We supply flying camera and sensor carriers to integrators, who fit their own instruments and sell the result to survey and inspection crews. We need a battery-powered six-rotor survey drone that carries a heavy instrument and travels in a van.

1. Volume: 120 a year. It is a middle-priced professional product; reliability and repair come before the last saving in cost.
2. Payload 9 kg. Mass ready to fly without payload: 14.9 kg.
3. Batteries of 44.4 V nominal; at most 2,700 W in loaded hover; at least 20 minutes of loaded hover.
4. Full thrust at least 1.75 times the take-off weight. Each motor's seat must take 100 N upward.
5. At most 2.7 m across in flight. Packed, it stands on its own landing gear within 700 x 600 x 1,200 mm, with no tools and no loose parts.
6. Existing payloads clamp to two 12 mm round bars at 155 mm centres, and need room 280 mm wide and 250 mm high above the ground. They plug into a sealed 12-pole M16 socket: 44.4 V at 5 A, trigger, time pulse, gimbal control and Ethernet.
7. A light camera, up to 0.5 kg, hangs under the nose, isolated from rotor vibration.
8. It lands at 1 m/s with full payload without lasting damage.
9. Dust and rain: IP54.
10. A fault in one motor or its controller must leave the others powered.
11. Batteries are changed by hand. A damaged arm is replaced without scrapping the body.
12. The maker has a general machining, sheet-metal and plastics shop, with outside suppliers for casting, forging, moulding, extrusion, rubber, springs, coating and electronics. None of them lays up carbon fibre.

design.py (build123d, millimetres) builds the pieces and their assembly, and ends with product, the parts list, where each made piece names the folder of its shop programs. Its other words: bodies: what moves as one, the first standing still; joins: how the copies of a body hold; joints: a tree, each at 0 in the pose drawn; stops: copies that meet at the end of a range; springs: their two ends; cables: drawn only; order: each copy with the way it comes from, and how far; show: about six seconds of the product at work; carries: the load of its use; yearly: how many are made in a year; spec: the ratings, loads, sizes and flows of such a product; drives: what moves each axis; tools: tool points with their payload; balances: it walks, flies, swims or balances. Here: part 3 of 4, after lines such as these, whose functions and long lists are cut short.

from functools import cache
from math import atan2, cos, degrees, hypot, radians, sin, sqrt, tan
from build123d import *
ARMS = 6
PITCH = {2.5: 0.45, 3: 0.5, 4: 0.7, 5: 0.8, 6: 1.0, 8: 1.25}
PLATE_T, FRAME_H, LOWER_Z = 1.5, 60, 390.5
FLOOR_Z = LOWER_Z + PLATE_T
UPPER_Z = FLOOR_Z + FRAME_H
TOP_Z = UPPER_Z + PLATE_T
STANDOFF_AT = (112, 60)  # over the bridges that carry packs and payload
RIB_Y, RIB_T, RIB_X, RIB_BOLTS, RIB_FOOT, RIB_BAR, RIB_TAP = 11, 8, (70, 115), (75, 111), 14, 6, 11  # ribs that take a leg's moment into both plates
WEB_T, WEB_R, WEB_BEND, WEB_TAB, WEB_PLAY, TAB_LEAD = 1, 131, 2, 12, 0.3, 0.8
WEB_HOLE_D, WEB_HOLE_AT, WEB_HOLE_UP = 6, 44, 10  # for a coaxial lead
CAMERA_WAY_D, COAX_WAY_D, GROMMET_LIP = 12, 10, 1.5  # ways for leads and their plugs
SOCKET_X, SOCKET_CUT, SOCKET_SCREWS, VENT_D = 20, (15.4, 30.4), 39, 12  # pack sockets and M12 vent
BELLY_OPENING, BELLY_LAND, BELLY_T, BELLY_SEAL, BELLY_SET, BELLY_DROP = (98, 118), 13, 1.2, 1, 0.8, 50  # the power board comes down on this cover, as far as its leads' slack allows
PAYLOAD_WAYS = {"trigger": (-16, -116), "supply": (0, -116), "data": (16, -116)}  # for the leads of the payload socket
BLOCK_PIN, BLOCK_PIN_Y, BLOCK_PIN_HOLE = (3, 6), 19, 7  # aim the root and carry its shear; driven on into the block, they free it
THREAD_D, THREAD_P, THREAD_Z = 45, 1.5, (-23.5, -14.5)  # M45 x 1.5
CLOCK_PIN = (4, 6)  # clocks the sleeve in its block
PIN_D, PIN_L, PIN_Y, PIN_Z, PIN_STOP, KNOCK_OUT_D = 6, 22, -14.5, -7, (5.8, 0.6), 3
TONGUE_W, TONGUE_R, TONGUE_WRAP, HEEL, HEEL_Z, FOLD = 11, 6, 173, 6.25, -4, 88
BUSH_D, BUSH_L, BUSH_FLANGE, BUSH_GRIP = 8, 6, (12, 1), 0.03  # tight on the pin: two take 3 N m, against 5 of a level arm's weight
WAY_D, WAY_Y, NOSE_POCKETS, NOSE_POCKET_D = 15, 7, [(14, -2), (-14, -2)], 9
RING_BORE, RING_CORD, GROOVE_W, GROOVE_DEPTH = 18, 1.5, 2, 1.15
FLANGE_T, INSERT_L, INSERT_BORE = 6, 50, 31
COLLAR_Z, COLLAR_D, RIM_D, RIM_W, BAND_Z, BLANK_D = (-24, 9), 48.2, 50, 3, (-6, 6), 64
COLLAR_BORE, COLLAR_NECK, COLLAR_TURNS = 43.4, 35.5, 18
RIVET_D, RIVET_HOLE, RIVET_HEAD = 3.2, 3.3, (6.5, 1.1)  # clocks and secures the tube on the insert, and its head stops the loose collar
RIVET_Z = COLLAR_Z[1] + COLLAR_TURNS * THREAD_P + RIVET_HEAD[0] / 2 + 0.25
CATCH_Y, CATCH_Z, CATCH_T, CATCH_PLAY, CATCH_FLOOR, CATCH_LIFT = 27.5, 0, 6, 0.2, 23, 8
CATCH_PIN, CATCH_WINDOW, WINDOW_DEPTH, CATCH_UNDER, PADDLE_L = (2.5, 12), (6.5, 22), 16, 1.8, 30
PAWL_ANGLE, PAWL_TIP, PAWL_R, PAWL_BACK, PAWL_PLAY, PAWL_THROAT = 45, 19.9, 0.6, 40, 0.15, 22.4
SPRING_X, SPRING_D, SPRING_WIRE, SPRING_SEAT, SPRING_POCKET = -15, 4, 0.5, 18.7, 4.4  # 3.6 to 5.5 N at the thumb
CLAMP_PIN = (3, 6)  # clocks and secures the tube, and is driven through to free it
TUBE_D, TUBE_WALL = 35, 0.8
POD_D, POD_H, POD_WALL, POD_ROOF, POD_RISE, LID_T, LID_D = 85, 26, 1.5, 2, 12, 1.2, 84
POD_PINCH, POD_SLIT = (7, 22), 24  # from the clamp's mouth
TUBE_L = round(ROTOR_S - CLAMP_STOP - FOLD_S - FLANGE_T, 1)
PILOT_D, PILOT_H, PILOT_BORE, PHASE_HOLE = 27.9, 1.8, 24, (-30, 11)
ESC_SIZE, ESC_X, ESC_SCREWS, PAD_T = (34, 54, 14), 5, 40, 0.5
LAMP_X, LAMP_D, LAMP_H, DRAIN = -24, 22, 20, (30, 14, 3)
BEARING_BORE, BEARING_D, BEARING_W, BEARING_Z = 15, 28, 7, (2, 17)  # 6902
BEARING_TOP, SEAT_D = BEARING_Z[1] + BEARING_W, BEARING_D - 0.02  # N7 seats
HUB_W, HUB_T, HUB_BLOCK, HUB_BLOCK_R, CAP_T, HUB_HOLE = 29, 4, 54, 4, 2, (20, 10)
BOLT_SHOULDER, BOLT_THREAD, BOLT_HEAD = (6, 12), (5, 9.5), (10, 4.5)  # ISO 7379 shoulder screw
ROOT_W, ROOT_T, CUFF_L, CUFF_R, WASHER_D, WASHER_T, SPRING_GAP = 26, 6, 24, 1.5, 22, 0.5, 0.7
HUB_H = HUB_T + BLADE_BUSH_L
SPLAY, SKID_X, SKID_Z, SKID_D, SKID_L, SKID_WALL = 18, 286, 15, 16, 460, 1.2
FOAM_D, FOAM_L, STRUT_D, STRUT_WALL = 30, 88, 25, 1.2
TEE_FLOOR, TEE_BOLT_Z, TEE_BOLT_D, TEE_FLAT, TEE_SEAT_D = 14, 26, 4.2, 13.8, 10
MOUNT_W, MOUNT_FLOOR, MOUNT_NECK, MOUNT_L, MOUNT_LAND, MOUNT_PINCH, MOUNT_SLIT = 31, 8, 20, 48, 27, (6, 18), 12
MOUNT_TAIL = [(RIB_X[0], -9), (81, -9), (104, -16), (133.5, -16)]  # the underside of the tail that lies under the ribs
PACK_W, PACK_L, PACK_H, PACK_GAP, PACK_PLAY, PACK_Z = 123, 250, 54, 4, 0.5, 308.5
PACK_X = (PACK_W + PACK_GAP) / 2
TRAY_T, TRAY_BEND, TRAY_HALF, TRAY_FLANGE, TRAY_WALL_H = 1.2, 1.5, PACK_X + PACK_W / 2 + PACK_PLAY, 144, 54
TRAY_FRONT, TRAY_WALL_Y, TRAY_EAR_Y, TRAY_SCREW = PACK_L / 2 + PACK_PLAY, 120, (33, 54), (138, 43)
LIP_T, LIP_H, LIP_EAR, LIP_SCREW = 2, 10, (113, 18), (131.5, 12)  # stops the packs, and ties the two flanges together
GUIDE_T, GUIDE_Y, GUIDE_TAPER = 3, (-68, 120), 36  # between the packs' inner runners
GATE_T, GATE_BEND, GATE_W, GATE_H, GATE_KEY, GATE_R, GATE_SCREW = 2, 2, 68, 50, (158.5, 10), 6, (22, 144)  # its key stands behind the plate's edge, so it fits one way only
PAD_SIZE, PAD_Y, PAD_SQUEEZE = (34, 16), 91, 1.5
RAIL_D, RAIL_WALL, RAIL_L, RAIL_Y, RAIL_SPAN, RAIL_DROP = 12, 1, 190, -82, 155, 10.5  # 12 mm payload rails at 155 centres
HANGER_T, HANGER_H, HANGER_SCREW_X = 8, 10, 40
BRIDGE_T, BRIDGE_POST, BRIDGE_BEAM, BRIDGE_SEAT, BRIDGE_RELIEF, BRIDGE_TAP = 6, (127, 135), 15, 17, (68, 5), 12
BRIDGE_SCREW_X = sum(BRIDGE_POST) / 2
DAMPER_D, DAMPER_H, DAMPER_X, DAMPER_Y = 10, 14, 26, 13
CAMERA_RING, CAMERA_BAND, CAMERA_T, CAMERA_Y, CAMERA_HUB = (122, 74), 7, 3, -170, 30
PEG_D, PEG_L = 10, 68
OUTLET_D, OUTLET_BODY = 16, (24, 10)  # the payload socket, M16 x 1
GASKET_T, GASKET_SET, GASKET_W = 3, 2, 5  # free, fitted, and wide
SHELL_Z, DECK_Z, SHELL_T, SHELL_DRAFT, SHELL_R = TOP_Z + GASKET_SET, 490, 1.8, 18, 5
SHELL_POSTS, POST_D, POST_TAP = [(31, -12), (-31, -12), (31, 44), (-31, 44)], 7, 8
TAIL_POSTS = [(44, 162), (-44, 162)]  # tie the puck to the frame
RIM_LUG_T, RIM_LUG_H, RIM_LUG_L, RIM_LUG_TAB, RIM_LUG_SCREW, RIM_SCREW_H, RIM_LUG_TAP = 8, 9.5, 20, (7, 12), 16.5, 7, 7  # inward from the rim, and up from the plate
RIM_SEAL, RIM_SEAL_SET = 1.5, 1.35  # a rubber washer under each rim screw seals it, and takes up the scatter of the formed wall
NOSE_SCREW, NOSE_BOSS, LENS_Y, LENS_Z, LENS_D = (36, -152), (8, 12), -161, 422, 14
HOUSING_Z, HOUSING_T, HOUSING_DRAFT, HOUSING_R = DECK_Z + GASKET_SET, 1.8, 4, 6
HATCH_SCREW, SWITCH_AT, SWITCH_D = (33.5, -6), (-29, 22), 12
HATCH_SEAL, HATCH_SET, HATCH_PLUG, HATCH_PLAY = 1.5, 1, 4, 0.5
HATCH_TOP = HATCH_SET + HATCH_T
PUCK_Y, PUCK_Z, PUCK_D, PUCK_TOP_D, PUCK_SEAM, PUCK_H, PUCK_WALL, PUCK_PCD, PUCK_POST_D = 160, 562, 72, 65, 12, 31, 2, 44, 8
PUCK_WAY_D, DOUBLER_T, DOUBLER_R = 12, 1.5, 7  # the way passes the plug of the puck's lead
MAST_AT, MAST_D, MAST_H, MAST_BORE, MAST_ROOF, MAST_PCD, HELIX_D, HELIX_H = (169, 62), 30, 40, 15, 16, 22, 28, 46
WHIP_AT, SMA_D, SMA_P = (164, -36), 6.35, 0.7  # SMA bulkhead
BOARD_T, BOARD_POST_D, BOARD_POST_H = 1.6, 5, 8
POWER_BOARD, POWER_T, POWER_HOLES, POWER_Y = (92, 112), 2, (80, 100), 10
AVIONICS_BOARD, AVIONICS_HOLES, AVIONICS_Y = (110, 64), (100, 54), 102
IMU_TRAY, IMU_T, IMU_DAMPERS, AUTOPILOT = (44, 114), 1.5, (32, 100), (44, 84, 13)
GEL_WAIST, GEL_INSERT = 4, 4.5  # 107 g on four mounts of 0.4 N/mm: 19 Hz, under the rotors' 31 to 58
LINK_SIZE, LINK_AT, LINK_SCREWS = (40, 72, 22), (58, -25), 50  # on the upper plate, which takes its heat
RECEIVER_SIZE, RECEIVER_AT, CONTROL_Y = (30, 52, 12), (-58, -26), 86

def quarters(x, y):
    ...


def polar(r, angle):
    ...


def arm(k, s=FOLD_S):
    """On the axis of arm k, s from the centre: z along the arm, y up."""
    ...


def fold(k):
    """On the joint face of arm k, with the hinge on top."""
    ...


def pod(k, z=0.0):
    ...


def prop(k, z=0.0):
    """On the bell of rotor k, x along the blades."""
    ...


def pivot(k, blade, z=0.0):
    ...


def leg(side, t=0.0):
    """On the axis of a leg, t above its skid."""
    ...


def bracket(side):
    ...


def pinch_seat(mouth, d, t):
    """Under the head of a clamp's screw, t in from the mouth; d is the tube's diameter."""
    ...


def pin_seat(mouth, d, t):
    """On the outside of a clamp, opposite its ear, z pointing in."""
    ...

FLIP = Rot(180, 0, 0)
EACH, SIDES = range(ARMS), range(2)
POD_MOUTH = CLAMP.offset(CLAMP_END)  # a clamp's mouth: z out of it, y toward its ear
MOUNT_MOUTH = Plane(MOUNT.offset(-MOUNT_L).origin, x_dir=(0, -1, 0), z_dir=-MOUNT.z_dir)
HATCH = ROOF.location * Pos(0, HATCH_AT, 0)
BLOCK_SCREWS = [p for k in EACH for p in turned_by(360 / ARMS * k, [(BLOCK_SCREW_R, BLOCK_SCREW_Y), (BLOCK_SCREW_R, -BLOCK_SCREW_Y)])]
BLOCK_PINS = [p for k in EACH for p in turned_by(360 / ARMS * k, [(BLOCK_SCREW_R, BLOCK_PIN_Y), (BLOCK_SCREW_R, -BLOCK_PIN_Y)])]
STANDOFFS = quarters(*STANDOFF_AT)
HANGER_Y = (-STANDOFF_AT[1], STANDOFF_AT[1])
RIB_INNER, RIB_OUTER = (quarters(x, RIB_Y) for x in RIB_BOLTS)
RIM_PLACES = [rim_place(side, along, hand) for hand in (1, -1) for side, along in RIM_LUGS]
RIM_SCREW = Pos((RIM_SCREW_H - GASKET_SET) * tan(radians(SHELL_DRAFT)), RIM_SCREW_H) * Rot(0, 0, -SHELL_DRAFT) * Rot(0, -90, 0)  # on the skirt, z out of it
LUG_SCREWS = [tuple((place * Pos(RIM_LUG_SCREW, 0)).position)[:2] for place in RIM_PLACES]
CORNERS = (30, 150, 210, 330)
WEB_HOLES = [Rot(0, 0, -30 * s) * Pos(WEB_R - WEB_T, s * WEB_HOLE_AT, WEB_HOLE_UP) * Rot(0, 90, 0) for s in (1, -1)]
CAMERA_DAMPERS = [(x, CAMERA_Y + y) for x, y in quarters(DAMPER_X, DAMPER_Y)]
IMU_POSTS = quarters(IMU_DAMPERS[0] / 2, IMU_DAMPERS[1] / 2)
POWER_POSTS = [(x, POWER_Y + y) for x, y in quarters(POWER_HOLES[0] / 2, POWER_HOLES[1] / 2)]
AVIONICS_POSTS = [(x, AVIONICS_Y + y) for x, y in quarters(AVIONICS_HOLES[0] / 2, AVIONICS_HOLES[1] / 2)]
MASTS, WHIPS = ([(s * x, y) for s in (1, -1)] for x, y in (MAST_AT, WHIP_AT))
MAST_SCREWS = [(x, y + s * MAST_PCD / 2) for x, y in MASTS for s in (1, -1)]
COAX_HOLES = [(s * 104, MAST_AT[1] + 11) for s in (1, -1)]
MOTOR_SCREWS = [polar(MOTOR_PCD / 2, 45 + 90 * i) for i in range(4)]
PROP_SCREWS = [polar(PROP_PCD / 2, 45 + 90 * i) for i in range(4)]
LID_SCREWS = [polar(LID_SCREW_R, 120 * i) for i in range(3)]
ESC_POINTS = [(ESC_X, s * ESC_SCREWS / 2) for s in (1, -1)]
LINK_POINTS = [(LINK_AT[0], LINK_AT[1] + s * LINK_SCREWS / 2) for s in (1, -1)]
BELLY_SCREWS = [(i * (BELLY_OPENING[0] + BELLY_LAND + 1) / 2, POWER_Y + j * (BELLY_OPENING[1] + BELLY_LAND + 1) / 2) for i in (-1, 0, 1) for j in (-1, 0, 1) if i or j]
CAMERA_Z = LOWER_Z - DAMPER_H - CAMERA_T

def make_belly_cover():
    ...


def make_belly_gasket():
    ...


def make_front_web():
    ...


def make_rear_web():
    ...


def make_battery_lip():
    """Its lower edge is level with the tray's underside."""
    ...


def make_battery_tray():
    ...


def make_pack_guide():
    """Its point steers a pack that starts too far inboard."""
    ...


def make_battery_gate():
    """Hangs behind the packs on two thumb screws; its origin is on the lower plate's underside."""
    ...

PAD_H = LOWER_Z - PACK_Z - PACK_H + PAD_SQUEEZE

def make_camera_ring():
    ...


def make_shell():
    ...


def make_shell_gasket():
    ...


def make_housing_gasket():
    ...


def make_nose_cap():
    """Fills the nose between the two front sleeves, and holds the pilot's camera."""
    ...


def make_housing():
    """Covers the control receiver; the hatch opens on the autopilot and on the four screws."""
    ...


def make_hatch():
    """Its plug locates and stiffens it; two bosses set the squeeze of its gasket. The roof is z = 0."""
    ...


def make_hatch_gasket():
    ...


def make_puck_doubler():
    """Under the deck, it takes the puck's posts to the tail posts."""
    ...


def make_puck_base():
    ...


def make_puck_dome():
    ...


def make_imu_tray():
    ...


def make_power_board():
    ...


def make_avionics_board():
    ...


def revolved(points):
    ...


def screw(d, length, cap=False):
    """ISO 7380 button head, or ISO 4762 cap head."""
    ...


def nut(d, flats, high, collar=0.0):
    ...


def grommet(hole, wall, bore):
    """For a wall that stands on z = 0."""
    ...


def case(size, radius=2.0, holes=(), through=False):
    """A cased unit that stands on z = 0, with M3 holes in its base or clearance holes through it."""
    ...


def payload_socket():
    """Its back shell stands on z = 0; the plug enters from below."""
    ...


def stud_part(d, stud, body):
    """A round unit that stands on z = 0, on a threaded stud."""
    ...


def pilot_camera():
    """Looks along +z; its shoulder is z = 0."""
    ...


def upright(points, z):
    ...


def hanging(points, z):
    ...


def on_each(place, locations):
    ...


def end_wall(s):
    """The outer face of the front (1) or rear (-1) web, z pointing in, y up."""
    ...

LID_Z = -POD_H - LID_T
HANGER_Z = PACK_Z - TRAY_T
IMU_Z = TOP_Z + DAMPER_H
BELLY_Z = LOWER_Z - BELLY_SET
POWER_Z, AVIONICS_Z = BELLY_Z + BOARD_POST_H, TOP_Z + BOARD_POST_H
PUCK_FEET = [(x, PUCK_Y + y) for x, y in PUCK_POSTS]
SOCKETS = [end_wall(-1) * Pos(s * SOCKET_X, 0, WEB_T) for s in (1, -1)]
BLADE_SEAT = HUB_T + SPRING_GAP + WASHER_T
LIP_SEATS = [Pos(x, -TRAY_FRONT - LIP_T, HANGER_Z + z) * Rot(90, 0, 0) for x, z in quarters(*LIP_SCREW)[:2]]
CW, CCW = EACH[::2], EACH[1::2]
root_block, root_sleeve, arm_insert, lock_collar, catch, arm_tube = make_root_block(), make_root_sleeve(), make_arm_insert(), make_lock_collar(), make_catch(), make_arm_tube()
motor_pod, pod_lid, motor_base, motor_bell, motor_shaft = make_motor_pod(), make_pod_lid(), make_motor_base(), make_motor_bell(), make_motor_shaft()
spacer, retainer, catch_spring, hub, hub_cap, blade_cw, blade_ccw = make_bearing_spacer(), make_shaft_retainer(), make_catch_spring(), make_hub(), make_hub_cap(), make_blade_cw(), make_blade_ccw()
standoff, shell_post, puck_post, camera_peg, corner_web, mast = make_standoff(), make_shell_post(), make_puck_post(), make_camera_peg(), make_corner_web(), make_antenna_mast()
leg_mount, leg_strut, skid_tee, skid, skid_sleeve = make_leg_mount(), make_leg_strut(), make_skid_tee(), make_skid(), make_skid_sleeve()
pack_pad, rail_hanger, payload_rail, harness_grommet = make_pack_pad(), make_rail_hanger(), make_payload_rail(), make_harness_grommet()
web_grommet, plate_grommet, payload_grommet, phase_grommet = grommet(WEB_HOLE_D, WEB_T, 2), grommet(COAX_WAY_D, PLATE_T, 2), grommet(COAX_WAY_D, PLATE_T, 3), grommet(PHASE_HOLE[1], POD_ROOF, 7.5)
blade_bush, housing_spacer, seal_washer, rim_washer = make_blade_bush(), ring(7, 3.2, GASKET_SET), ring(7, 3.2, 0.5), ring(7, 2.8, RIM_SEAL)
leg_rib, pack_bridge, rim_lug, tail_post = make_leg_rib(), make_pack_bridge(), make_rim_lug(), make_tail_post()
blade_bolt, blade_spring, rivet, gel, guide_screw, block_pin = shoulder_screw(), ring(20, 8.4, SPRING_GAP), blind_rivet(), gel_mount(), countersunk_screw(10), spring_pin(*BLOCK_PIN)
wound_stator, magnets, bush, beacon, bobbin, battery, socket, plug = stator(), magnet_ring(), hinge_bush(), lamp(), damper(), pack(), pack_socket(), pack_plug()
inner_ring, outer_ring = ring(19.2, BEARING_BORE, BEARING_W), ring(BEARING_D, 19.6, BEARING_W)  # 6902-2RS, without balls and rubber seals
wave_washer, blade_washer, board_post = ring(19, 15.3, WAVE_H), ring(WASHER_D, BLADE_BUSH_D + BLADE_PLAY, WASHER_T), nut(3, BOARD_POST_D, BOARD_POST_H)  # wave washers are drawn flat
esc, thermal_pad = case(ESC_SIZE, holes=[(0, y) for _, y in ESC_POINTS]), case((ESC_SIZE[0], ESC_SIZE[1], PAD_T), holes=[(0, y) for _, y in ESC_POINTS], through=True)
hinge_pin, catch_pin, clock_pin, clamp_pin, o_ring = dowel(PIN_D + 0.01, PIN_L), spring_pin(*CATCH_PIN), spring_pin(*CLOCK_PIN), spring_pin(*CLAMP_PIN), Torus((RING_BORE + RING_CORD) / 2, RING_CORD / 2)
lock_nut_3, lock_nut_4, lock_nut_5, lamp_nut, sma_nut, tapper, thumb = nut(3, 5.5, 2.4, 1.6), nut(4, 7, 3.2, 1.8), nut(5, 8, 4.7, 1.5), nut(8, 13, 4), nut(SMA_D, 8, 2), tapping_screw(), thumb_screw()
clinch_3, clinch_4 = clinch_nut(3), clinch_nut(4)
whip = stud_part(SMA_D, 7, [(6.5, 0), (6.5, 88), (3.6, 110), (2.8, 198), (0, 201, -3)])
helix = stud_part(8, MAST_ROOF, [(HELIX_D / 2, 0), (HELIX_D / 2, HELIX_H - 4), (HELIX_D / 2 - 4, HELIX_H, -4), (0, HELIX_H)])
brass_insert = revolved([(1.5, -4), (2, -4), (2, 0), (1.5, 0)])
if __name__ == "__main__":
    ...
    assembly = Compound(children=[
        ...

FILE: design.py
        *[at * screw(4, 8) for at in hanging(BLOCK_SCREWS, LOWER_Z) + upright(BLOCK_SCREWS, TOP_Z)],  # Block screw
        *[at * block_pin for at in upright(BLOCK_PINS, LOWER_Z) + hanging(BLOCK_PINS, TOP_Z)],  # Block pin
        *[at * standoff for at in upright(STANDOFFS, FLOOR_Z)],  # Standoff
        *[at * screw(4, 8) for at in upright(STANDOFFS, TOP_Z)],  # Standoff screw
        *[bracket(i) * Pos(0, s * RIB_Y + RIB_T / 2, PLATE_T) * Rot(90, 0, 0) * leg_rib for i in SIDES for s in (1, -1)],  # Leg rib
        *[at * screw(4, 10) for at in upright(RIB_OUTER, TOP_Z)],  # Rib screw
        *[Rot(0, 0, c) * Pos(0, 0, FLOOR_Z) * corner_web for c in CORNERS],  # Corner web
        *[Rot(0, 0, c) * Pos(0, 0, FLOOR_Z) * at * web_grommet for c in CORNERS for at in WEB_HOLES],  # Web grommet
        *[at * plate_grommet for at in upright(MASTS + COAX_HOLES, LOWER_Z)],  # Plate grommet
        *[at * payload_grommet for at in upright(PAYLOAD_WAYS.values(), LOWER_Z)],  # Payload grommet
        end_wall(1) * make_front_web(),  # Front web-1
        end_wall(1) * grommet(CAMERA_WAY_D, WEB_T, 2.5),  # Camera grommet-1
        end_wall(-1) * make_rear_web(),  # Rear web-1
        *[at * socket for at in SOCKETS],  # Pack socket
        *[at * Pos(0, s * SOCKET_SCREWS / 2, -WEB_T) * FLIP * screw(3, 6) for at in SOCKETS for s in (1, -1)],  # Socket screw
        end_wall(-1) * FLIP * stud_part(VENT_D, 7, [(8, 0), (8, 4), (6, 6), (0, 6)]),  # Vent-1
        end_wall(-1) * Pos(0, 0, WEB_T) * nut(VENT_D, 15, 3),  # Vent nut-1
        *[at * clinch_3 for at in upright(BELLY_SCREWS, FLOOR_Z)],  # Belly nut
        Pos(0, 0, BELLY_Z) * make_belly_gasket(),  # Belly gasket-1
        Pos(0, 0, BELLY_Z - BELLY_T) * make_belly_cover(),  # Belly cover-1
        *[at * screw(3, 6) for at in hanging(BELLY_SCREWS, BELLY_Z - BELLY_T)],  # Belly screw
        *[at * board_post for at in upright(POWER_POSTS, BELLY_Z) + upright(AVIONICS_POSTS, TOP_Z)],  # Board post
        *[at * screw(3, 5) for at in hanging(POWER_POSTS, BELLY_Z - BELLY_T) + hanging(AVIONICS_POSTS, UPPER_Z)],  # Post screw
        Pos(0, POWER_Y, POWER_Z) * make_power_board(),  # Power board-1
        Pos(0, AVIONICS_Y, AVIONICS_Z) * make_avionics_board(),  # Avionics board-1
        *[at * screw(3, 5) for at in upright(POWER_POSTS, POWER_Z + POWER_T) + upright(AVIONICS_POSTS, AVIONICS_Z + BOARD_T)],  # Board screw
        *[at * bobbin for at in upright(CAMERA_DAMPERS, LOWER_Z - DAMPER_H)],  # Damper
        *[at * screw(3, 6) for at in upright(CAMERA_DAMPERS, FLOOR_Z) + hanging(CAMERA_DAMPERS, CAMERA_Z)],  # Damper screw
        *[at * gel for at in upright(IMU_POSTS, TOP_Z)],  # Gel mount
        *[at * screw(3, 5) for at in hanging(IMU_POSTS, UPPER_Z) + upright(IMU_POSTS, IMU_Z + IMU_T)],  # Gel mount screw
        Pos(0, 0, IMU_Z) * make_imu_tray(),  # Autopilot tray-1
        Pos(0, 0, IMU_Z + IMU_T) * case(AUTOPILOT, 4),  # Autopilot-1
        Pos(*RECEIVER_AT, TOP_Z) * case(RECEIVER_SIZE),  # Heading receiver-1
        *[at * clinch_3 for at in hanging(LINK_POINTS, UPPER_Z)],  # Link nut
        Pos(*LINK_AT, TOP_Z) * case(LINK_SIZE, holes=[(0, y - LINK_AT[1]) for _, y in LINK_POINTS], through=True),  # Data link-1
        *[at * screw(3, 25) for at in upright(LINK_POINTS, TOP_Z + LINK_SIZE[2])],  # Link screw
        make_nose_cap(),  # Nose cap-1
        Pos(0, LENS_Y, LENS_Z) * Rot(90, 0, 0) * pilot_camera(),  # Pilot camera-1
        *[at * tapper for at in upright(quarters(*NOSE_SCREW)[:2], TOP_Z)],  # Nose screw
        Pos(0, 0, TOP_Z) * make_shell_gasket(),  # Shell gasket-1
        make_shell(),  # Shell-1
        *[at * shell_post for at in upright(SHELL_POSTS, TOP_Z)],  # Shell post
        *[at * tail_post for at in upright(TAIL_POSTS, TOP_Z)],  # Tail post
        *[at * screw(3, 8) for at in hanging(SHELL_POSTS + TAIL_POSTS, UPPER_Z)],  # Shell post screw
        *[at * seal_washer for at in upright(TAIL_POSTS, DECK_Z)],  # Tail washer
        *[at * screw(3, 10) for at in upright(TAIL_POSTS, DECK_Z + 0.5)],  # Tail screw
        *[at * Pos(0, 0, -RIM_LUG_T / 2) * rim_lug for at in RIM_PLACES],  # Rim lug
        *[at * screw(3, 8) for at in hanging(LUG_SCREWS, UPPER_Z)],  # Lug screw
        *[at * RIM_SCREW * rim_washer for at in RIM_PLACES],  # Rim washer
        *[at * RIM_SCREW * Pos(0, 0, RIM_SEAL_SET) * screw(3, 8) for at in RIM_PLACES],  # Rim screw
        Pos(0, 0, DECK_Z) * make_housing_gasket(),  # Housing gasket-1
        *[at * housing_spacer for at in upright(SHELL_POSTS, DECK_Z)],  # Housing spacer
        make_housing(),  # Housing-1
        *[at * screw(3, 10) for at in upright(SHELL_POSTS, HOUSING_Z + HOUSING_T)],  # Housing screw
        Pos(0, CONTROL_Y, DECK_Z) * Rot(0, 0, 90) * case(RECEIVER_SIZE),  # Control receiver-1
        *[HATCH * at * brass_insert for at in upright(quarters(*HATCH_SCREW)[:2], 0)],  # Hatch insert
        HATCH * make_hatch_gasket(),  # Hatch gasket-1
        HATCH * make_hatch(),  # Hatch-1
        *[HATCH * at * seal_washer for at in upright(quarters(*HATCH_SCREW)[:2], HATCH_TOP)],  # Hatch washer
        *[HATCH * at * screw(3, 8) for at in upright(quarters(*HATCH_SCREW)[:2], HATCH_TOP + 0.5)],  # Hatch screw
        HATCH * Pos(*SWITCH_AT, HATCH_TOP) * stud_part(SWITCH_D, 14, [(7.5, 0), (7, 1.2), (0, 1.2)]),  # Arming switch-1
        HATCH * Pos(*SWITCH_AT, -HATCH_PLUG) * FLIP * nut(SWITCH_D, 14, 2),  # Switch nut-1
        *[at * puck_post for at in upright(PUCK_FEET, DECK_Z)],  # Puck post
        Pos(0, PUCK_Y, DECK_Z - SHELL_T - DOUBLER_T) * make_puck_doubler(),  # Puck doubler-1
        Pos(0, PUCK_Y, DECK_Z - SHELL_T) * grommet(PUCK_WAY_D, SHELL_T, 3),  # Deck grommet-1
        *[at * screw(3, 8) for at in hanging(PUCK_FEET, DECK_Z - SHELL_T - DOUBLER_T) + upright(PUCK_FEET, PUCK_Z + 3)],  # Puck screw
        Pos(0, PUCK_Y, PUCK_Z) * make_puck_base(),  # Puck base-1
        Pos(0, PUCK_Y, PUCK_Z + 3) * revolved([(0, 0), (17, 0), (17, 4), (27, 4), (27, 8), (18, 8), (18, 18), (0, 18)]),  # Satellite module-1
        Pos(0, PUCK_Y, PUCK_Z + PUCK_SEAM) * make_puck_dome(),  # Puck dome-1
        *[at * mast for at in upright(MASTS, FLOOR_Z)],  # Antenna mast
        *[at * tapper for at in hanging(MAST_SCREWS, LOWER_Z)],  # Mast screw
        *[at * helix for at in upright(MASTS, FLOOR_Z + MAST_H)],  # Heading antenna
        *[at * whip for at in hanging(WHIPS, LOWER_Z)],  # Whip antenna
        *[at * sma_nut for at in upright(WHIPS, FLOOR_Z)],  # Whip nut
        *[bracket(i) * leg_mount for i in SIDES],  # Leg mount
        *[at * screw(4, 20) for at in hanging(RIB_INNER, LOWER_Z + MOUNT_TAIL[0][1])],  # Mount screw
        *[at * screw(4, 25) for at in hanging(RIB_OUTER, LOWER_Z + MOUNT_TAIL[-1][1])],  # Mount bolt
        *[leg(i, TEE_FLOOR) * leg_strut for i in SIDES],  # Leg strut
        *[bracket(i) * pinch_seat(MOUNT_MOUTH, STRUT_D, t) * screw(3, 12, cap=True) for i in SIDES for t in MOUNT_PINCH],  # Strut screw
        *[bracket(i) * pin_seat(MOUNT_MOUTH, STRUT_D, MOUNT_PINCH[1]) * clamp_pin for i in SIDES],  # Strut dowel
        *[leg(i) * skid_tee for i in SIDES],  # Skid tee
        *[leg(i, TEE_BOLT_Z) * Pos(0, -TEE_FLAT * s, 0) * Rot(90 * s, 0, 0) * screw(4, 35) for i, s in zip(SIDES, (1, -1))],  # Tee bolt
        *[leg(i, TEE_BOLT_Z) * Pos(0, TEE_FLAT * s, 0) * Rot(-90 * s, 0, 0) * lock_nut_4 for i, s in zip(SIDES, (1, -1))],  # Tee nut
        *[leg(i) * Rot(90, 0, 0) * Pos(0, 0, -SKID_L / 2) * skid for i in SIDES],  # Skid
        *[leg(i, TEE_FLOOR) * screw(3, 10) for i in SIDES],  # Skid screw
        *[leg(i) * Rot(90 * s, 0, 0) * Pos(0, 0, SKID_L / 2 - FOAM_L) * skid_sleeve for i in SIDES for s in (1, -1)],  # Skid sleeve
        Pos(0, 0, HANGER_Z) * make_battery_tray(),  # Battery tray-1
        *[at * screw(4, 10) for at in upright(quarters(*TRAY_SCREW), FLOOR_Z)],  # Tray screw
        *[at * lock_nut_4 for at in hanging(quarters(*TRAY_SCREW), LOWER_Z - TRAY_T)],  # Tray nut
        Pos(0, -TRAY_FRONT, HANGER_Z) * Rot(90, 0, 0) * make_battery_lip(),  # Battery lip-1
        *[at * screw(3, 8) for at in LIP_SEATS],  # Lip screw
        *[at * FLIP * Pos(0, 0, LIP_T + TRAY_T) * lock_nut_3 for at in LIP_SEATS],  # Lip nut
        *[Pos(0, y + BRIDGE_T / 2, HANGER_Z) * Rot(90, 0, 0) * pack_bridge for y in HANGER_Y],  # Pack bridge
        *[at * screw(4, 25) for at in hanging(STANDOFFS, LOWER_Z - BRIDGE_SEAT)],  # Bridge bolt
        *[at * screw(3, 20) for at in hanging(quarters(BRIDGE_SCREW_X, STANDOFF_AT[1]), HANGER_Z - HANGER_H)],  # Bridge screw
        *[Pos(0, y + HANGER_T / 2, HANGER_Z) * Rot(90, 0, 0) * rail_hanger for y in HANGER_Y],  # Rail hanger
        *[at * screw(3, 8) for at in upright(quarters(HANGER_SCREW_X, STANDOFF_AT[1]), PACK_Z)],  # Hanger screw
        Pos(0, 0, PACK_Z) * make_pack_guide(),  # Pack guide-1

        *[Pos(0, y, PACK_Z + GUIDE_T) * guide_screw for y in HANGER_Y],  # Guide screw
        *[Pos(s * RAIL_SPAN / 2, RAIL_Y, HANGER_Z - RAIL_DROP) * Rot(-90, 0, 0) * payload_rail for s in (1, -1)],  # Payload rail
        *[Pos(x, y + PAD_SIZE[1] / 2, LOWER_Z - PAD_H / 2) * Rot(90, 0, 0) * pack_pad for x, y in quarters(PACK_X, PAD_Y)],  # Pack pad
        *[Pos(s * PACK_X, 0, PACK_Z) * battery for s in (1, -1)],  # Battery pack
        *[at * plug for at in SOCKETS],  # Pack plug
        *[at * clinch_4 for at in upright(quarters(*GATE_SCREW)[:2], FLOOR_Z)],  # Gate nut
        Pos(0, 0, LOWER_Z) * make_battery_gate(),  # Battery gate-1
        *[at * thumb for at in hanging(quarters(*GATE_SCREW)[:2], LOWER_Z - GATE_T)],  # Gate screw
        Pos(0, CAMERA_Y, CAMERA_Z) * make_camera_ring(),  # Camera ring-1
        *[Pos(s * DAMPER_X, CAMERA_Y, CAMERA_Z - PEG_L) * camera_peg for s in (1, -1)],  # Camera peg
        *[Pos(s * DAMPER_X, CAMERA_Y, CAMERA_Z + CAMERA_T) * screw(4, 10) for s in (1, -1)],  # Peg screw
        Pos(0, CAMERA_Y, CAMERA_Z + CAMERA_T) * payload_socket(),  # Payload socket-1
        Pos(0, CAMERA_Y, CAMERA_Z) * FLIP * nut(OUTLET_D, 19, 3),  # Payload socket nut-1
        *[fold(k) * Pos(0, WAY_Y, RING_CORD / 2 - GROOVE_DEPTH) * o_ring for k in EACH],  # Fold seal
        *[fold(k) * Pos(-PIN_L / 2, PIN_Y, PIN_Z) * Rot(0, 90, 0) * hinge_pin for k in EACH],  # Hinge pin
        *[fold(k) * Pos(s * (TONGUE_W / 2 + BUSH_FLANGE[1]), PIN_Y, PIN_Z) * Rot(0, 90 * s, 0) * bush for k in EACH for s in (1, -1)],  # Hinge bush
        *[fold(k) * arm_insert for k in EACH],  # Arm insert
        *[arm(k) * lock_collar for k in EACH],  # Lock collar
        *[arm(k) * Pos(0, 0, CATCH_Z) * catch for k in EACH],  # Catch
        *[arm(k) * Pos(0, CATCH_Y, BAND_Z[0]) * catch_pin for k in EACH],  # Catch pin
        *[arm(k) * Pos(SPRING_X, SPRING_SEAT, CATCH_Z) * Rot(-90, 0, 0) * catch_spring for k in EACH],  # Catch spring
        *[arm(k) * Pos(0, 0, FLANGE_T) * arm_tube for k in EACH],  # Arm tube
        *[arm(k) * Pos(0, -TUBE_D / 2, RIVET_Z) * Rot(90, 0, 0) * rivet for k in EACH],  # Tube rivet
        *[pod(k) * motor_pod for k in EACH],  # Motor pod
        *[pod(k) * pinch_seat(POD_MOUTH, TUBE_D, t) * screw(3, 12, cap=True) for k in EACH for t in POD_PINCH],  # Pinch screw
        *[pod(k) * pin_seat(POD_MOUTH, TUBE_D, POD_PINCH[1]) * clamp_pin for k in EACH],  # Pod dowel
        *[pod(k, -POD_ROOF) * Pos(PHASE_HOLE[0], 0) * phase_grommet for k in EACH],  # Phase grommet
        *[pod(k, LID_Z) * pod_lid for k in EACH],  # Pod lid
        *[at * screw(3, 6) for at in on_each(pod, hanging(LID_SCREWS, LID_Z))],  # Lid screw
        *[pod(k, -POD_H) * Pos(ESC_X, 0) * thermal_pad for k in EACH],  # Thermal pad
        *[pod(k, PAD_T - POD_H) * Pos(ESC_X, 0) * esc for k in EACH],  # Speed controller
        *[at * screw(3, 6) for at in on_each(pod, hanging(ESC_POINTS, LID_Z))],  # Controller screw
        *[pod(k, LID_Z) * Pos(LAMP_X, 0) * beacon for k in EACH],  # Lamp
        *[pod(k, -POD_H) * Pos(LAMP_X, 0) * lamp_nut for k in EACH],  # Lamp nut
        *[pod(k) * motor_base for k in EACH],  # Motor base
        *[at * screw(4, 8) for at in on_each(pod, hanging(MOTOR_SCREWS, -POD_ROOF))],  # Motor screw
        *[pod(k) * wound_stator for k in EACH],  # Stator
        *[pod(k, z) * outer_ring for k in EACH for z in BEARING_Z],  # Bearing outer ring
        *[pod(k, z) * inner_ring for k in EACH for z in BEARING_Z],  # Bearing inner ring
        *[pod(k, BEARING_Z[0] + BEARING_W) * spacer for k in EACH],  # Bearing spacer
        *[pod(k, BEARING_TOP) * wave_washer for k in EACH],  # Wave washer
        *[pod(k) * motor_shaft for k in EACH],  # Motor shaft
        *[pod(k) * retainer for k in EACH],  # Shaft retainer
        *[pod(k) * FLIP * screw(5, 10) for k in EACH],  # Retainer screw
        *[pod(k) * motor_bell for k in EACH],  # Motor bell
        *[pod(k) * magnets for k in EACH],  # Magnet ring
        *[prop(k) * hub for k in EACH],  # Hub
        *[prop(k, HUB_H) * hub_cap for k in EACH],  # Hub cap
        *[at * screw(3, 20) for at in on_each(prop, upright(PROP_SCREWS, HUB_H + CAP_T))],  # Hub screw
        *[pivot(k, b, BLADE_SEAT + ROOT_T / 2) * blade_cw for k in CW for b in SIDES],  # Clockwise blade
        *[pivot(k, b, BLADE_SEAT + ROOT_T / 2) * blade_ccw for k in CCW for b in SIDES],  # Counter-clockwise blade
        *[pivot(k, b, z) * blade_washer for k in EACH for b in SIDES for z in (BLADE_SEAT - WASHER_T, BLADE_SEAT + ROOT_T)],  # Blade washer
        *[pivot(k, b, HUB_T) * blade_spring for k in EACH for b in SIDES],  # Blade wave washer
        *[pivot(k, b, HUB_T) * blade_bush for k in EACH for b in SIDES],  # Blade bush
        *[pivot(k, b, HUB_H + CAP_T) * blade_bolt for k in EACH for b in SIDES],  # Blade bolt
        *[pivot(k, b) * FLIP * lock_nut_5 for k in EACH for b in SIDES],  # Blade nut
    ])


# ---------------------------------------------------------------- product

DARK, METAL, GREY = "#323234 anodised aluminium", "#5a5954 anodised aluminium", "#8e989f paint"
AL6061, AL7075, AL5052 = "aluminium 6061-T6", "aluminium 7075-T6", "aluminium 5052-H32"


def thread(d, start, end, male=False, pitch=None):
    return {"male": male, "d": d, "pitch": pitch or PITCH[d], "from": list(start), "to": list(end)}


def made(material, finish, **more):
    return {"material": material, "finish": finish, **more}


def unit(name, grams, finish="black plastic", material="ABS", **more):
    return {"bought": name, "grams": grams, "finish": finish, "material": material, **more}


MADE = {
    "Lower plate": made(AL7075, DARK), "Upper plate": made(AL7075, DARK), "Root block": made(AL6061, DARK),
    "Root sleeve": made(AL7075, METAL, threads=[thread(THREAD_D, (0, 0, THREAD_Z[1]), (0, 0, THREAD_Z[0]), True, THREAD_P)]),
    "Standoff": made(AL6061, DARK), "Corner web": made(AL5052, DARK), "Front web": made(AL5052, DARK), "Rear web": made(AL5052, DARK),
    "Power board": made("FR4", "green plastic"), "Avionics board": made("FR4", "green plastic"), "Autopilot tray": made("stainless steel 304", "stainless steel"),
    "Nose cap": made("ASA", GREY), "Shell": made("ASA", GREY), "Housing": made("ASA", GREY), "Hatch": made("ASA", GREY), "Shell post": made(AL6061, DARK),
    "Belly cover": made(AL6061, DARK), "Belly gasket": made("silicone", "black rubber"), "Puck doubler": made(AL6061, DARK), "Hatch gasket": made("foam", "#7d868c rubber"),
    "Shell gasket": made("foam", "#7d868c rubber"), "Housing gasket": made("foam", "black rubber"), "Harness grommet": made("rubber EPDM", "black rubber"),
    "Puck post": made(AL6061, DARK), "Puck base": made("ASA", "#48484b plastic"), "Puck dome": made("ASA", "#48484b plastic"), "Antenna mast": made("acetal (POM)", "#323234 plastic"),
    "Leg mount": made(AL7075, DARK), "Leg strut": made(AL7075, DARK), "Skid tee": made(AL6061, DARK), "Skid": made(AL7075, DARK), "Skid sleeve": made("foam", "#606064 rubber"),
    "Battery tray": made(AL5052, DARK), "Battery gate": made(AL5052, DARK), "Pack pad": made("foam", "black rubber"), "Rail hanger": made(AL7075, DARK), "Payload rail": made(AL7075, DARK),
    "Camera ring": made(AL6061, METAL), "Camera peg": made(AL6061, DARK),
    "Arm insert": made(AL7075, DARK), "Arm tube": made(AL7075, GREY), "Catch": made(AL7075, DARK), "Catch spring": made("stainless spring steel 301", "stainless steel"),
    "Lock collar": made(AL7075, DARK, threads=[thread(THREAD_D, (0, 0, COLLAR_Z[0]), (0, 0, THREAD_Z[1]), pitch=THREAD_P)]),
    "Motor pod": made(AL6061, DARK), "Pod lid": made(AL6061, DARK), "Motor base": made(AL6061, "#3c3c39 anodised aluminium"), "Motor bell": made(AL6061, "#3c3c39 anodised aluminium"),
    "Motor shaft": made("stainless steel 420", "stainless steel"), "Bearing spacer": made(AL6061, "aluminium"), "Shaft retainer": made("stainless steel 303", "stainless steel"),
    "Hub": made(AL7075, "#434345 anodised aluminium"), "Hub cap": made(AL7075, "#434345 anodised aluminium"),
    "Blade bush": made("stainless steel 303", "stainless steel"), "Clockwise blade": made("PA6-GF30", "#48484b plastic"), "Counter-clockwise blade": made("PA6-GF30", "#48484b plastic"),
    "Battery lip": made(AL6061, DARK), "Leg rib": made(AL6061, DARK), "Pack bridge": made(AL7075, DARK), "Pack guide": made("acetal (POM)", "#323234 plastic"), "Rim lug": made(AL6061, DARK), "Tail post": made(AL6061, DARK),
}
STANDARD = {
    "ISO7380 M3x5": ["Post screw", "Board screw", "Gel mount screw"],
    "ISO7380 M3x6": ["Socket screw", "Damper screw", "Belly screw", "Lid screw", "Controller screw"],
    "ISO7380 M3x8": ["Shell post screw", "Puck screw", "Hanger screw", "Hatch screw", "Lug screw", "Rim screw", "Lip screw"], "ISO10642 M3x10": ["Guide screw"],
    "ISO7380 M3x10": ["Housing screw", "Skid screw", "Tail screw"], "ISO7380 M3x20": ["Hub screw", "Bridge screw"], "ISO7380 M3x25": ["Link screw"], "ISO4762 M3x12": ["Pinch screw", "Strut screw"],
    "ISO7380 M4x8": ["Block screw", "Standoff screw", "Motor screw"], "ISO7380 M4x10": ["Tray screw", "Peg screw", "Rib screw"],
    "ISO7380 M4x20": ["Mount screw"], "ISO7380 M4x25": ["Mount bolt", "Bridge bolt"], "ISO7380 M4x35": ["Tee bolt"], "ISO7380 M5x10": ["Retainer screw"],
    "ISO10511 M3": ["Lip nut"], "ISO10511 M4": ["Tee nut", "Tray nut"], "ISO7040 M5": ["Blade nut"], "ISO4035 M8": ["Lamp nut"], "CLINCH M3": ["Belly nut", "Link nut"], "CLINCH M4": ["Gate nut"],
    "INSERT M3x4": ["Hatch insert"], "NYLON M3": ["Hatch washer", "Tail washer"],
    "TAPPING 2.9x9.5": ["Nose screw", "Mast screw"], "BEARING 6902": ["Bearing outer ring", "Bearing inner ring"], f"ORING {RING_BORE}x{RING_CORD}": ["Fold seal"],
}
MOTOR = "frameless outrunner motor 7012, 24 slots, 28 poles, 100 rpm/V, 44.4 V 1500 W, with coated windings and magnets"
UNITS = {
    "Stator": unit(MOTOR, 175, "copper", "copper"), "Magnet ring": unit(MOTOR, 72, "steel", "mild steel S235"),
    "Wave washer": unit("wave spring washer 15.3 x 19, free height 1.6, 40 N at 0.8", 0.4, "stainless steel", "stainless spring steel 301", flexible=True),
    "Speed controller": unit("potted sensorless motor controller, 12 cells 44.4 V 80 A, with lamp output", 68, threads=[thread(3, (0, y, 0), (0, y, 6)) for _, y in ESC_POINTS]),
    "Thermal pad": unit("silicone thermal pad 0.5 mm", 2, "blue rubber", "silicone"),
    "Lamp": unit("LED navigation lamp 12 V 1 W, M8 stud", 7, "#55555a plastic", "PC", threads=[thread(8, (0, 0, 0), (0, 0, 7), True)]),
    "Hinge bush": unit(f"flanged hinge torque bush {PIN_D} x {BUSH_D} x {BUSH_L}, bronze-backed PTFE, 1.5 N m on an m6 pin", 1.4, "brass", "brass C360"),
    "Hinge pin": unit(f"hardened and ground stainless dowel, ISO 8734 {PIN_D} m6 x {PIN_L}", 4.8, "stainless steel", "stainless steel 420"),
    **{name: unit(f"stainless coiled spring pin, ISO 8750 {d} x {length}", round(0.004 * d * d * length, 1), "stainless steel", "stainless spring steel 301")
       for name, (d, length) in {"Catch pin": CATCH_PIN, "Sleeve dowel": CLOCK_PIN, "Pod dowel": CLAMP_PIN, "Strut dowel": CLAMP_PIN, "Block pin": BLOCK_PIN}.items()},
    "Tube rivet": unit(f"closed-end aluminium blind rivet, ISO 15973 {RIVET_D} x 6.5", 0.3, "#323234 anodised aluminium", AL5052, set=True),
    "Blade bolt": unit(f"stainless shoulder screw, ISO 7379 {BOLT_SHOULDER[0]} x {BOLT_SHOULDER[1]}, M{BOLT_THREAD[0]}", 6.2, "stainless steel", "stainless steel 304",
                       threads=[thread(BOLT_THREAD[0], (0, 0, -BOLT_SHOULDER[1]), (0, 0, -BOLT_SHOULDER[1] - BOLT_THREAD[1]), True)]),
    "Housing spacer": unit(f"aluminium spacer 3.2 x 7 x {GASKET_SET}", 0.2, "aluminium", AL6061),
    "Rim washer": unit(f"EPDM sealing washer 2.8 x 7 x {RIM_SEAL}", 0.06, "#7d868c rubber", "rubber EPDM"),
    "Blade wave washer": unit(f"single-wave spring washer 8.4 x 20 x 0.35, free height 1.8, 50 N at {SPRING_GAP}", 0.7, "stainless steel", "stainless spring steel 301", flexible=True),
    "Blade washer": unit("PTFE washer 8.2 x 22 x 0.5", 0.4, "black plastic", "PTFE"),
    "Battery pack": unit("lithium-ion battery pack, 6 cells 22.2 V 27 Ah, in a hard case with handle, with protection board, 250 A fuse, thermistor and 8 AWG lead", 3000, "#2e2e2e plastic"),
    "Pack socket": unit("two-pole panel socket with 10 mm pins, 150 A, 300 A burst, gasketed flange with M3 brass inserts", 25, "yellow plastic", "PA6", threads=[thread(3, (0, s * SOCKET_SCREWS / 2, 0), (0, s * SOCKET_SCREWS / 2, 5)) for s in (1, -1)]),
    "Pack plug": unit("two-pole anti-spark plug for 10 mm pins, 150 A, 300 A burst", 22, "yellow plastic", "PA6"),
    "Payload socket": unit("sealed 12-pole panel socket M16 x 1, 60 V 5 A a pole, with moulded back shell and leads", 14, "#323234 plastic", "PA6", threads=[thread(OUTLET_D, (0, 0, 0), (0, 0, -12), True, 1)]),
    "Payload socket nut": unit("panel nut M16 x 1", 2.5, "steel", "brass C360", threads=[thread(OUTLET_D, (0, 0, 0), (0, 0, 3), pitch=1)]),
    **{f"{name} grommet": unit(f"silicone membrane grommet for a {d} mm hole", 0.03 * d, "black rubber", "silicone")  # closed by a membrane until a lead is pushed through
       for name, d in (("Web", WEB_HOLE_D), ("Plate", COAX_WAY_D), ("Payload", COAX_WAY_D), ("Camera", CAMERA_WAY_D), ("Deck", PUCK_WAY_D), ("Phase", PHASE_HOLE[1]))},
    "Vent": unit("membrane vent M12 x 1.5", 2, material="PA6", threads=[thread(VENT_D, (0, 0, 0), (0, 0, -7), True, 1.5)]),
    "Vent nut": unit("nylon lock nut M12 x 1.5", 0.5, material="PA6", threads=[thread(VENT_D, (0, 0, 0), (0, 0, 3), pitch=1.5)]),
    "Board post": unit("aluminium hexagon spacer M3 x 8, tapped through", 0.3, "aluminium", AL6061, threads=[thread(3, (0, 0, 0), (0, 0, BOARD_POST_H))]),
    "Damper": unit("silicone vibration mount 10 x 14, M3 inserts", 2, "#505054 rubber", "silicone", threads=[thread(3, (0, 0, 0), (0, 0, 5.5)), thread(3, (0, 0, DAMPER_H), (0, 0, DAMPER_H - 5.5))]),
    "Gel mount": unit("waisted silicone gel vibration mount 10 x 14, 0.4 N/mm, M3 inserts", 1.5, "#505054 rubber", "silicone",
                      threads=[thread(3, (0, 0, 0), (0, 0, GEL_INSERT)), thread(3, (0, 0, DAMPER_H), (0, 0, DAMPER_H - GEL_INSERT))]),
    "Autopilot": unit("flight controller with gyroscopes, accelerometers and barometer, two 5 V inputs, safety switch input and camera port, 3 W", 45),
    "Control receiver": unit("radio control receiver 5 V 0.5 W", 16), "Heading receiver": unit("dual-antenna RTK receiver 5 V 1 W", 24),
    "Data link": unit("video and telemetry radio 12 V 6 W", 85, "aluminium", AL6061),
    "Satellite module": unit("satellite antenna and receiver with compass, 5 V 0.5 W", 32, "green plastic"),
    "Pilot camera": unit("sealed 19 mm pilot camera 12 V 1 W", 9),
    "Arming switch": unit("sealed momentary push button M12, flat head, gold contacts, 24 V 0.1 A", 6, GREY, AL6061, threads=[thread(SWITCH_D, (0, 0, 0), (0, 0, -14), True, 0.75)]),
    "Switch nut": unit("panel nut M12 x 0.75", 1, "steel", "brass C360", threads=[thread(SWITCH_D, (0, 0, 0), (0, 0, 2), pitch=0.75)]),
    "Heading antenna": unit("helical satellite antenna 28 x 46, M8 stud", 18, "#3a3a3c plastic", threads=[thread(8, (0, 0, 0), (0, 0, -MAST_ROOF), True)]),
    "Whip antenna": unit("whip antenna 200 mm, SMA bulkhead", 16, "#48484e plastic", threads=[thread(SMA_D, (0, 0, 0), (0, 0, -7), True, SMA_P)]),
    "Whip nut": unit("SMA bulkhead nut 1/4-36", 0.5, "brass", "brass C360", threads=[thread(SMA_D, (0, 0, 0), (0, 0, 2), pitch=SMA_P)]),
    "Gate screw": unit("knurled thumb screw DIN 464 M4x6, with nylon locking patch", 4, "stainless steel", "stainless steel 303", threads=[thread(4, (0, 0, 0), (0, 0, -6), True)]),
}
PIECES = {
    **{name: {"folder": name.lower().replace(" ", "_").replace("-", "_"), **piece} for name, piece in MADE.items()},
    **{name: {"bought": size} for size, names in STANDARD.items() for name in names},
    **UNITS,
}
PIECES["Rim screw"]["finish"] = GREY  # painted with the shell

MOTOR_RATED, MOTOR_PEAK, MOTOR_RPM, PAYLOAD_KG, THRUST = 1.6, 3.5, 3500, 9, 100
COLLAR_TRAVEL = 360 * COLLAR_TURNS
BLADE_FOLD = 113
UP, DOWN, AFT, FORE = [0, 0, 1], [0, 0, -1], [0, 1, 0], [0, -1, 0]


def spot(place, x=0.0, y=0.0, z=0.0):
    return [round(v, 3) for v in (place * Pos(x, y, z)).position]


def way(place, x, y, z):
    return [round(v, 5) for v in (place * Pos(x, y, z)).position - place.position]


def copies(name, *numbers):
    return [f"{name}-{n}" for n in numbers]


def first(name, count, start=1):
    return copies(name, *range(start, start + count))


def of(k, name, count=1):
    """The copies of a piece that belong to arm or leg k."""
    return first(name, count, k * count + 1)


def one(k, name):
    return f"{name}-{k + 1}"


def blade(k, b):
    return f"{'Counter-clockwise' if k % 2 else 'Clockwise'} blade-{k // 2 * 2 + b + 1}"


ARM_PIECES = {"Arm insert": 1, "Tube rivet": 1, "Phase grommet": 1, "Hinge bush": 2, "Arm tube": 1, "Motor pod": 1, "Pinch screw": 2, "Pod dowel": 1, "Pod lid": 1, "Lid screw": 3, "Thermal pad": 1, "Speed controller": 1,
              "Controller screw": 2, "Lamp": 1, "Lamp nut": 1, "Motor base": 1, "Motor screw": 4, "Stator": 1, "Bearing outer ring": 2}
ROTOR_PIECES = {"Motor bell": 1, "Magnet ring": 1, "Motor shaft": 1, "Bearing inner ring": 2, "Bearing spacer": 1, "Wave washer": 1, "Shaft retainer": 1, "Retainer screw": 1,
                "Hub": 1, "Hub cap": 1, "Hub screw": 4, "Blade washer": 4, "Blade wave washer": 2, "Blade bush": 2, "Blade bolt": 2, "Blade nut": 2}

BODIES, JOINTS, STOPS, SPRINGS, DRIVES = {"frame": ["Lower plate-1"]}, [], [], [], []
for k in EACH:
    n, outward = k + 1, way(arm(k), 0, 0, 1)
    BODIES[f"arm {n}"] = [c for name, count in ARM_PIECES.items() for c in of(k, name, count)]
    BODIES[f"collar {n}"] = [one(k, "Lock collar"), one(k, "Catch pin"), one(k, "Catch spring")]
    BODIES[f"catch {n}"] = [one(k, "Catch")]
    BODIES[f"rotor {n}"] = [c for name, count in ROTOR_PIECES.items() for c in of(k, name, count)]
    JOINTS += [
        {"name": f"fold {n}", "type": "hinge", "on": "frame", "moves": f"arm {n}", "at": spot(fold(k), 0, PIN_Y, PIN_Z), "axis": way(fold(k), 1, 0, 0), "range": [0, FOLD],
         "after": {f"catch {n}": CATCH_LIFT, f"collar {n}": COLLAR_TRAVEL}, "holds_by": [of(k, "Hinge bush", 2)[0], one(k, "Hinge pin")]},
        # The collar runs on the root sleeve's greased thread for six turns, then slides and swings with the arm; here it is one screw move on the arm
        {"name": f"collar {n}", "type": "screw", "on": f"arm {n}", "moves": f"collar {n}", "at": spot(arm(k)), "axis": outward, "pitch": THREAD_P, "range": [0, COLLAR_TRAVEL],
         "after": {f"catch {n}": CATCH_LIFT}, "comes_out": True},
        {"name": f"catch {n}", "type": "hinge", "on": f"collar {n}", "moves": f"catch {n}", "at": spot(arm(k), 0, CATCH_Y, CATCH_Z), "axis": outward, "range": [0, CATCH_LIFT]},
        {"name": f"rotor {n}", "type": "hinge", "on": f"arm {n}", "moves": f"rotor {n}", "at": spot(pod(k, BEARING_TOP / 2)), "axis": UP if k % 2 else DOWN},
    ]
    STOPS += [{"joint": f"fold {n}", "at": at, "between": [one(k, "Arm insert"), one(k, "Root sleeve")]} for at in (0, FOLD)]
    STOPS += [{"joint": f"catch {n}", "at": at, "between": [one(k, "Catch"), one(k, "Lock collar")]} for at in (0, CATCH_LIFT)]
    SPRINGS += [{"copy": one(k, "Catch spring"), "from": [f"collar {n}", spot(arm(k), SPRING_X, SPRING_SEAT, CATCH_Z)], "to": [f"catch {n}", spot(arm(k), SPRING_X, CATCH_Y, CATCH_Z)]}]
    DRIVES += [{"joint": f"rotor {n}", "by": [one(k, "Stator"), one(k, "Magnet ring")], "rated": MOTOR_RATED, "peak": MOTOR_PEAK, "speed": MOTOR_RPM * 6, "brake": False}]
    for b in SIDES:
        name = f"blade {n}{'ab'[b]}"
        BODIES[name] = [blade(k, b)]
        JOINTS += [{"name": name, "type": "hinge", "on": f"rotor {n}", "moves": name, "at": spot(pivot(k, b, BLADE_SEAT + ROOT_T / 2)), "axis": UP, "range": [-BLADE_FOLD, BLADE_FOLD],
                    "holds_by": [of(k, "Blade washer", 4)[2 * b + 1], blade(k, b)]}]
        STOPS += [{"joint": name, "at": at, "between": [blade(k, b), one(k, "Hub")]} for at in (-BLADE_FOLD, BLADE_FOLD)]

# Bearing outer rings and hinge pins also take retaining compound, and every screw without a lock nut or patch takes thread locker
ARM_JOINS = [("Root sleeve", "Root block", "glue"), ("Sleeve dowel", "Root block", "press"), ("Harness grommet", "Root sleeve", "glue"), ("Hinge pin", "Root sleeve", "press"), ("Arm insert", "Arm tube", "glue"),
             ("Tube rivet", "Arm insert", "stake"), ("Catch pin", "Lock collar", "press"), ("Motor pod", "Arm tube", "clamp"), ("Pod dowel", "Motor pod", "press"), ("Stator", "Motor base", "glue"),
             ("Magnet ring", "Motor bell", "glue"), ("Motor shaft", "Motor bell", "press"), ("Retainer screw", "Motor shaft", "glue")]
JOINS = [[one(k, a), one(k, b), how] for k in EACH for a, b, how in ARM_JOINS]
JOINS += [[c, one(k, seat), "press"] for k in EACH for name, seat in (("Hinge bush", "Arm insert"), ("Bearing outer ring", "Motor base")) for c in of(k, name, 2)]
JOINS += [[one(i, a), one(i, b), how] for i in SIDES for a, b, how in (("Leg mount", "Leg strut", "clamp"), ("Strut dowel", "Leg mount", "press"), ("Leg strut", "Skid tee", "glue"), ("Skid", "Skid tee", "glue"), ("Pack plug", "Pack socket", "press"))]
JOINS += [[c, one(i, "Skid"), "glue"] for i in SIDES for c in of(i, "Skid sleeve", 2)]
JOINS += [[rail, hanger, "glue"] for rail in first("Payload rail", 2) for hanger in first("Rail hanger", 2)]
JOINS += [[c, f"{seat}-1", how] for name, count, seat, how in (("Pack pad", 4, "Lower plate", "glue"), ("Gate nut", 2, "Lower plate", "press"), ("Belly nut", 8, "Lower plate", "press"), ("Link nut", 2, "Upper plate", "press"),
                                                               ("Hatch insert", 2, "Housing", "press"), ("Housing spacer", 4, "Shell", "glue")) for c in first(name, count)]
# Webs and ribs are bonded to both plates, to carry shear. A root is only pinned and screwed, and slides out as a spare; its bead of peelable sealant is not drawn
JOINS += [[c, plate, "glue"] for c in (*first("Corner web", 4), "Front web-1", "Rear web-1", *first("Leg rib", 4)) for plate in ("Lower plate-1", "Upper plate-1")]
JOINS += [[c, one(k, "Root block"), "press"] for k in EACH for c in (*of(k, "Block pin", 2), *of(ARMS + k, "Block pin", 2))]
JOINS += [[f"{a}-1", f"{b}-1", "glue"] for a, b in (("Autopilot", "Autopilot tray"), ("Control receiver", "Shell"), ("Heading receiver", "Upper plate"),
                                                  ("Shell gasket", "Upper plate"), ("Housing gasket", "Shell"), ("Hatch gasket", "Housing"),
                                                  ("Pilot camera", "Nose cap"), ("Satellite module", "Puck base"), ("Puck dome", "Puck base"))]


def put(what, side=None, travel=40):
    what = [what] if isinstance(what, str) else what
    return {"put": what, "from": side, "travel": travel} if side else {"put": what}


def group(name, *steps):
    return {"group": name, "steps": list(steps)}


def root_steps(k):
    """The grommet brings the arm's loom with it."""
    return [group(f"root {k + 1}", put(one(k, "Root block")), put(one(k, "Root sleeve"), way(arm(k), 0, 0, 1)), put(one(k, "Harness grommet"), way(arm(k), 0, 0, -1), 25),
                  put(one(k, "Sleeve dowel"), way(fold(k), 1, 0, 0), 20), put(of(k, "Block pin", 2), DOWN, 10)), put(f"@root {k + 1}", UP, 80)]


def leg_steps(i):
    along, outer = way(leg(i), 0, 0, 1), way(leg(i), 1, 0, 0)
    return [
        group(f"leg {i + 1}", put(one(i, "Skid tee")), put(one(i, "Skid"), FORE, SKID_L), put(one(i, "Skid screw"), along, 60), put(one(i, "Leg strut"), along, 50),
              put(one(i, "Tee bolt"), FORE, 50), put(one(i, "Tee nut"), AFT, 20), *[put(c, way(leg(i), 0, -s, 0), 100) for c, s in zip(of(i, "Skid sleeve", 2), (1, -1))]),
        put(f"@leg {i + 1}", way(leg(i), 0, 0, -1), 60), put(one(i, "Strut dowel"), outer, 15), put(of(i, "Strut screw", 2), way(bracket(i) * MOUNT_MOUTH.location, 1, 0, 0), 30)]


def arm_steps(k):
    """The loom's bullets pass through insert, tube and pod, and are plugged to the controller before the lid is shut."""
    n = k + 1
    outward, left, right, top, under = (way(arm(k), *v) for v in ((0, 0, 1), (1, 0, 0), (-1, 0, 0), (0, 1, 0), (0, -1, 0)))
    bushes, outers, inners, washers = of(k, "Hinge bush", 2), of(k, "Bearing outer ring", 2), of(k, "Bearing inner ring", 2), of(k, "Blade washer", 4)
    return [
        group(f"boom {n}", put(one(k, "Arm insert")), put(bushes[0], right, 15), put(bushes[1], left, 15), put(one(k, "Arm tube"), outward, 60)),
        put(one(k, "Fold seal"), outward, 10), put(f"@boom {n}", outward, 30), put(one(k, "Hinge pin"), right),
        put(one(k, "Lock collar"), outward, TUBE_L + 40), put(one(k, "Tube rivet"), under, 15),
        put(one(k, "Catch spring"), top, 15), put(one(k, "Catch"), way(arm(k), *polar(1, PAWL_ANGLE), 0), 20), put(one(k, "Catch pin"), outward, 15),
        group(f"bell {n}", put(one(k, "Motor bell")), put(one(k, "Magnet ring"), DOWN, 25), put(one(k, "Motor shaft"), UP)),
        group(f"motor {n}", put(one(k, "Motor base")), put(one(k, "Stator"), UP, 25), put([outers[1], inners[1]], UP, 15), put(one(k, "Bearing spacer"), DOWN, 25), put([outers[0], inners[0]], DOWN, 15),
              put(one(k, "Wave washer"), UP, 10), put(f"@bell {n}", UP), put(one(k, "Shaft retainer"), DOWN, 10), put(one(k, "Retainer screw"), DOWN, 20)),
        group(f"lid {n}", put(one(k, "Pod lid")), put(one(k, "Lamp"), DOWN, 15), put(one(k, "Lamp nut"), UP, 10), put(one(k, "Thermal pad"), UP, 10), put(one(k, "Speed controller"), UP, 10), put(of(k, "Controller screw", 2), DOWN, 15)),
        group(f"pod {n}", put(one(k, "Motor pod")), put(one(k, "Phase grommet"), UP, 10), put(f"@motor {n}", UP, 15), put(of(k, "Motor screw", 4), DOWN)),
        put(f"@pod {n}", outward, 50), put(one(k, "Pod dowel"), under, 15), put(of(k, "Pinch screw", 2), right, 30), put(f"@lid {n}", DOWN, 25), put(of(k, "Lid screw", 3), DOWN, 15),
        group(f"propeller {n}", put(one(k, "Hub")), put(of(k, "Blade bush", 2), UP, 15), put(of(k, "Blade wave washer", 2), UP, 15), put(washers[::2], UP, 15), put([blade(k, b) for b in SIDES], UP, 15),
              put(washers[1::2], UP, 10), put(one(k, "Hub cap"), UP, 10), put(of(k, "Blade bolt", 2), UP, 30), put(of(k, "Blade nut", 2), DOWN, 15)),
    ]


ROOF_UP = way(HATCH, 0, 0, 1)
ORDER = [
    put("Lower plate-1"), put(first("Gate nut", 2), UP, 10), put([*first("Plate grommet", 4), *first("Payload grommet", 3)], UP, 10), put(first("Belly nut", 8), UP, 10),
    put(first("Leg rib", 4), UP, 15), put(first("Leg mount", 2), DOWN, 15), put([*first("Mount bolt", 4), *first("Mount screw", 4)], DOWN, 30),
    *[step for k in EACH for step in root_steps(k)], put(first("Block screw", 12), DOWN, 15),
    group("rear web", put("Rear web-1"), put("Vent-1", AFT, 15), put("Vent nut-1", FORE, 15)),
    put("@rear web", UP, 80), put([*first("Corner web", 4), "Front web-1"], UP, 80), put("Camera grommet-1", FORE, 10),
    *[put(c, way(Rot(0, 0, corner) * at, 0, 0, 1), 10) for i, corner in enumerate(CORNERS) for c, at in zip(of(i, "Web grommet", 2), WEB_HOLES)],
    put(first("Damper", 4), DOWN, 15), put(first("Damper screw", 4), UP, 15),
    # The power board comes with the pack sockets soldered to its leads. They are screwed to the web, and every loom is plugged in, while the frame is open.
    group("belly", put("Belly cover-1"), put(first("Board post", 4), UP, 15), put(first("Post screw", 4), DOWN, 15), put("Belly gasket-1", UP, 15), put("Power board-1", UP, 15), put(first("Board screw", 4), UP, 15)),
    put("@belly", DOWN, BELLY_DROP), put(first("Belly screw", 8), DOWN, 15), put(first("Pack socket", 2), FORE, 20), put(first("Socket screw", 4), AFT, 15),
    group("deck", put("Upper plate-1"), put([*first("Link nut", 2), *first("Standoff", 4)], DOWN, 10), put(first("Standoff screw", 4), UP, 15), put("Shell gasket-1", UP, 10),
          put([*first("Board post", 4, 5), *first("Gel mount", 4), *first("Shell post", 4), *first("Tail post", 2), *first("Rim lug", 8)], UP, 15),
          put([*first("Post screw", 4, 5), *first("Gel mount screw", 4), *first("Shell post screw", 6), *first("Lug screw", 8)], DOWN, 15)),
    put("@deck", UP, 80), put(first("Block pin", 12, 13), UP, 10), put([*first("Block screw", 12, 13), *first("Rib screw", 4)], UP, 15),
    put(first("Pack bridge", 2), DOWN, 15), put(first("Bridge bolt", 4), DOWN, 30),
    group("nose", put("Nose cap-1"), put("Pilot camera-1", AFT)), put("@nose", FORE, 60), put(first("Nose screw", 2), UP, 15),
    put(["Avionics board-1", "Autopilot tray-1", "Data link-1", "Heading receiver-1"], UP), put([*first("Board screw", 4, 5), *first("Gel mount screw", 4, 5), *first("Link screw", 2)], UP, 30), put("Autopilot-1", UP),
    group("camera mount", put("Camera ring-1"), put(first("Camera peg", 2), DOWN, 15), put(first("Peg screw", 2), UP, 15), put("Payload socket-1", UP, 20), put("Payload socket nut-1", DOWN, 15)),
    put("@camera mount", DOWN, 20), put(first("Damper screw", 4, 5), DOWN, 15),
    put(first("Antenna mast", 2), UP, 60), put(first("Mast screw", 4), DOWN, 15), put(first("Heading antenna", 2), UP, 25),
    put(first("Pack pad", 4), DOWN, 15), *[step for i in SIDES for step in leg_steps(i)],
    group("tray", put("Battery tray-1"), put("Battery lip-1", FORE, 15), put(first("Lip screw", 2), FORE, 15), put(first("Lip nut", 2), AFT, 10), put(first("Rail hanger", 2), DOWN, 15), put(first("Hanger screw", 4), UP, 15),
          put("Pack guide-1", UP, 15), put(first("Guide screw", 2), UP, 15), put(first("Payload rail", 2), FORE, RAIL_L)),
    put("@tray", DOWN, 100), put(first("Bridge screw", 4), DOWN, 25), put(first("Tray screw", 4), UP, 15), put(first("Tray nut", 4), DOWN, 15), put(first("Whip antenna", 2), DOWN, 15), put(first("Whip nut", 2), UP, 10),
    *[step for k in EACH for step in arm_steps(k)],
    group("cover", put("Shell-1"), put(["Deck grommet-1", "Housing gasket-1", "Control receiver-1", *first("Housing spacer", 4), *first("Puck post", 3)], UP, 15),
          put("Puck doubler-1", DOWN), put(first("Puck screw", 3), DOWN, 15), put("Puck base-1", UP, 15), put(first("Puck screw", 3, 4), UP, 25), put("Satellite module-1", UP, 25), put("Puck dome-1", UP, 25)),
    put("@cover", UP, 50), put(first("Tail washer", 2), UP, 10), put(first("Tail screw", 2), UP, 15),
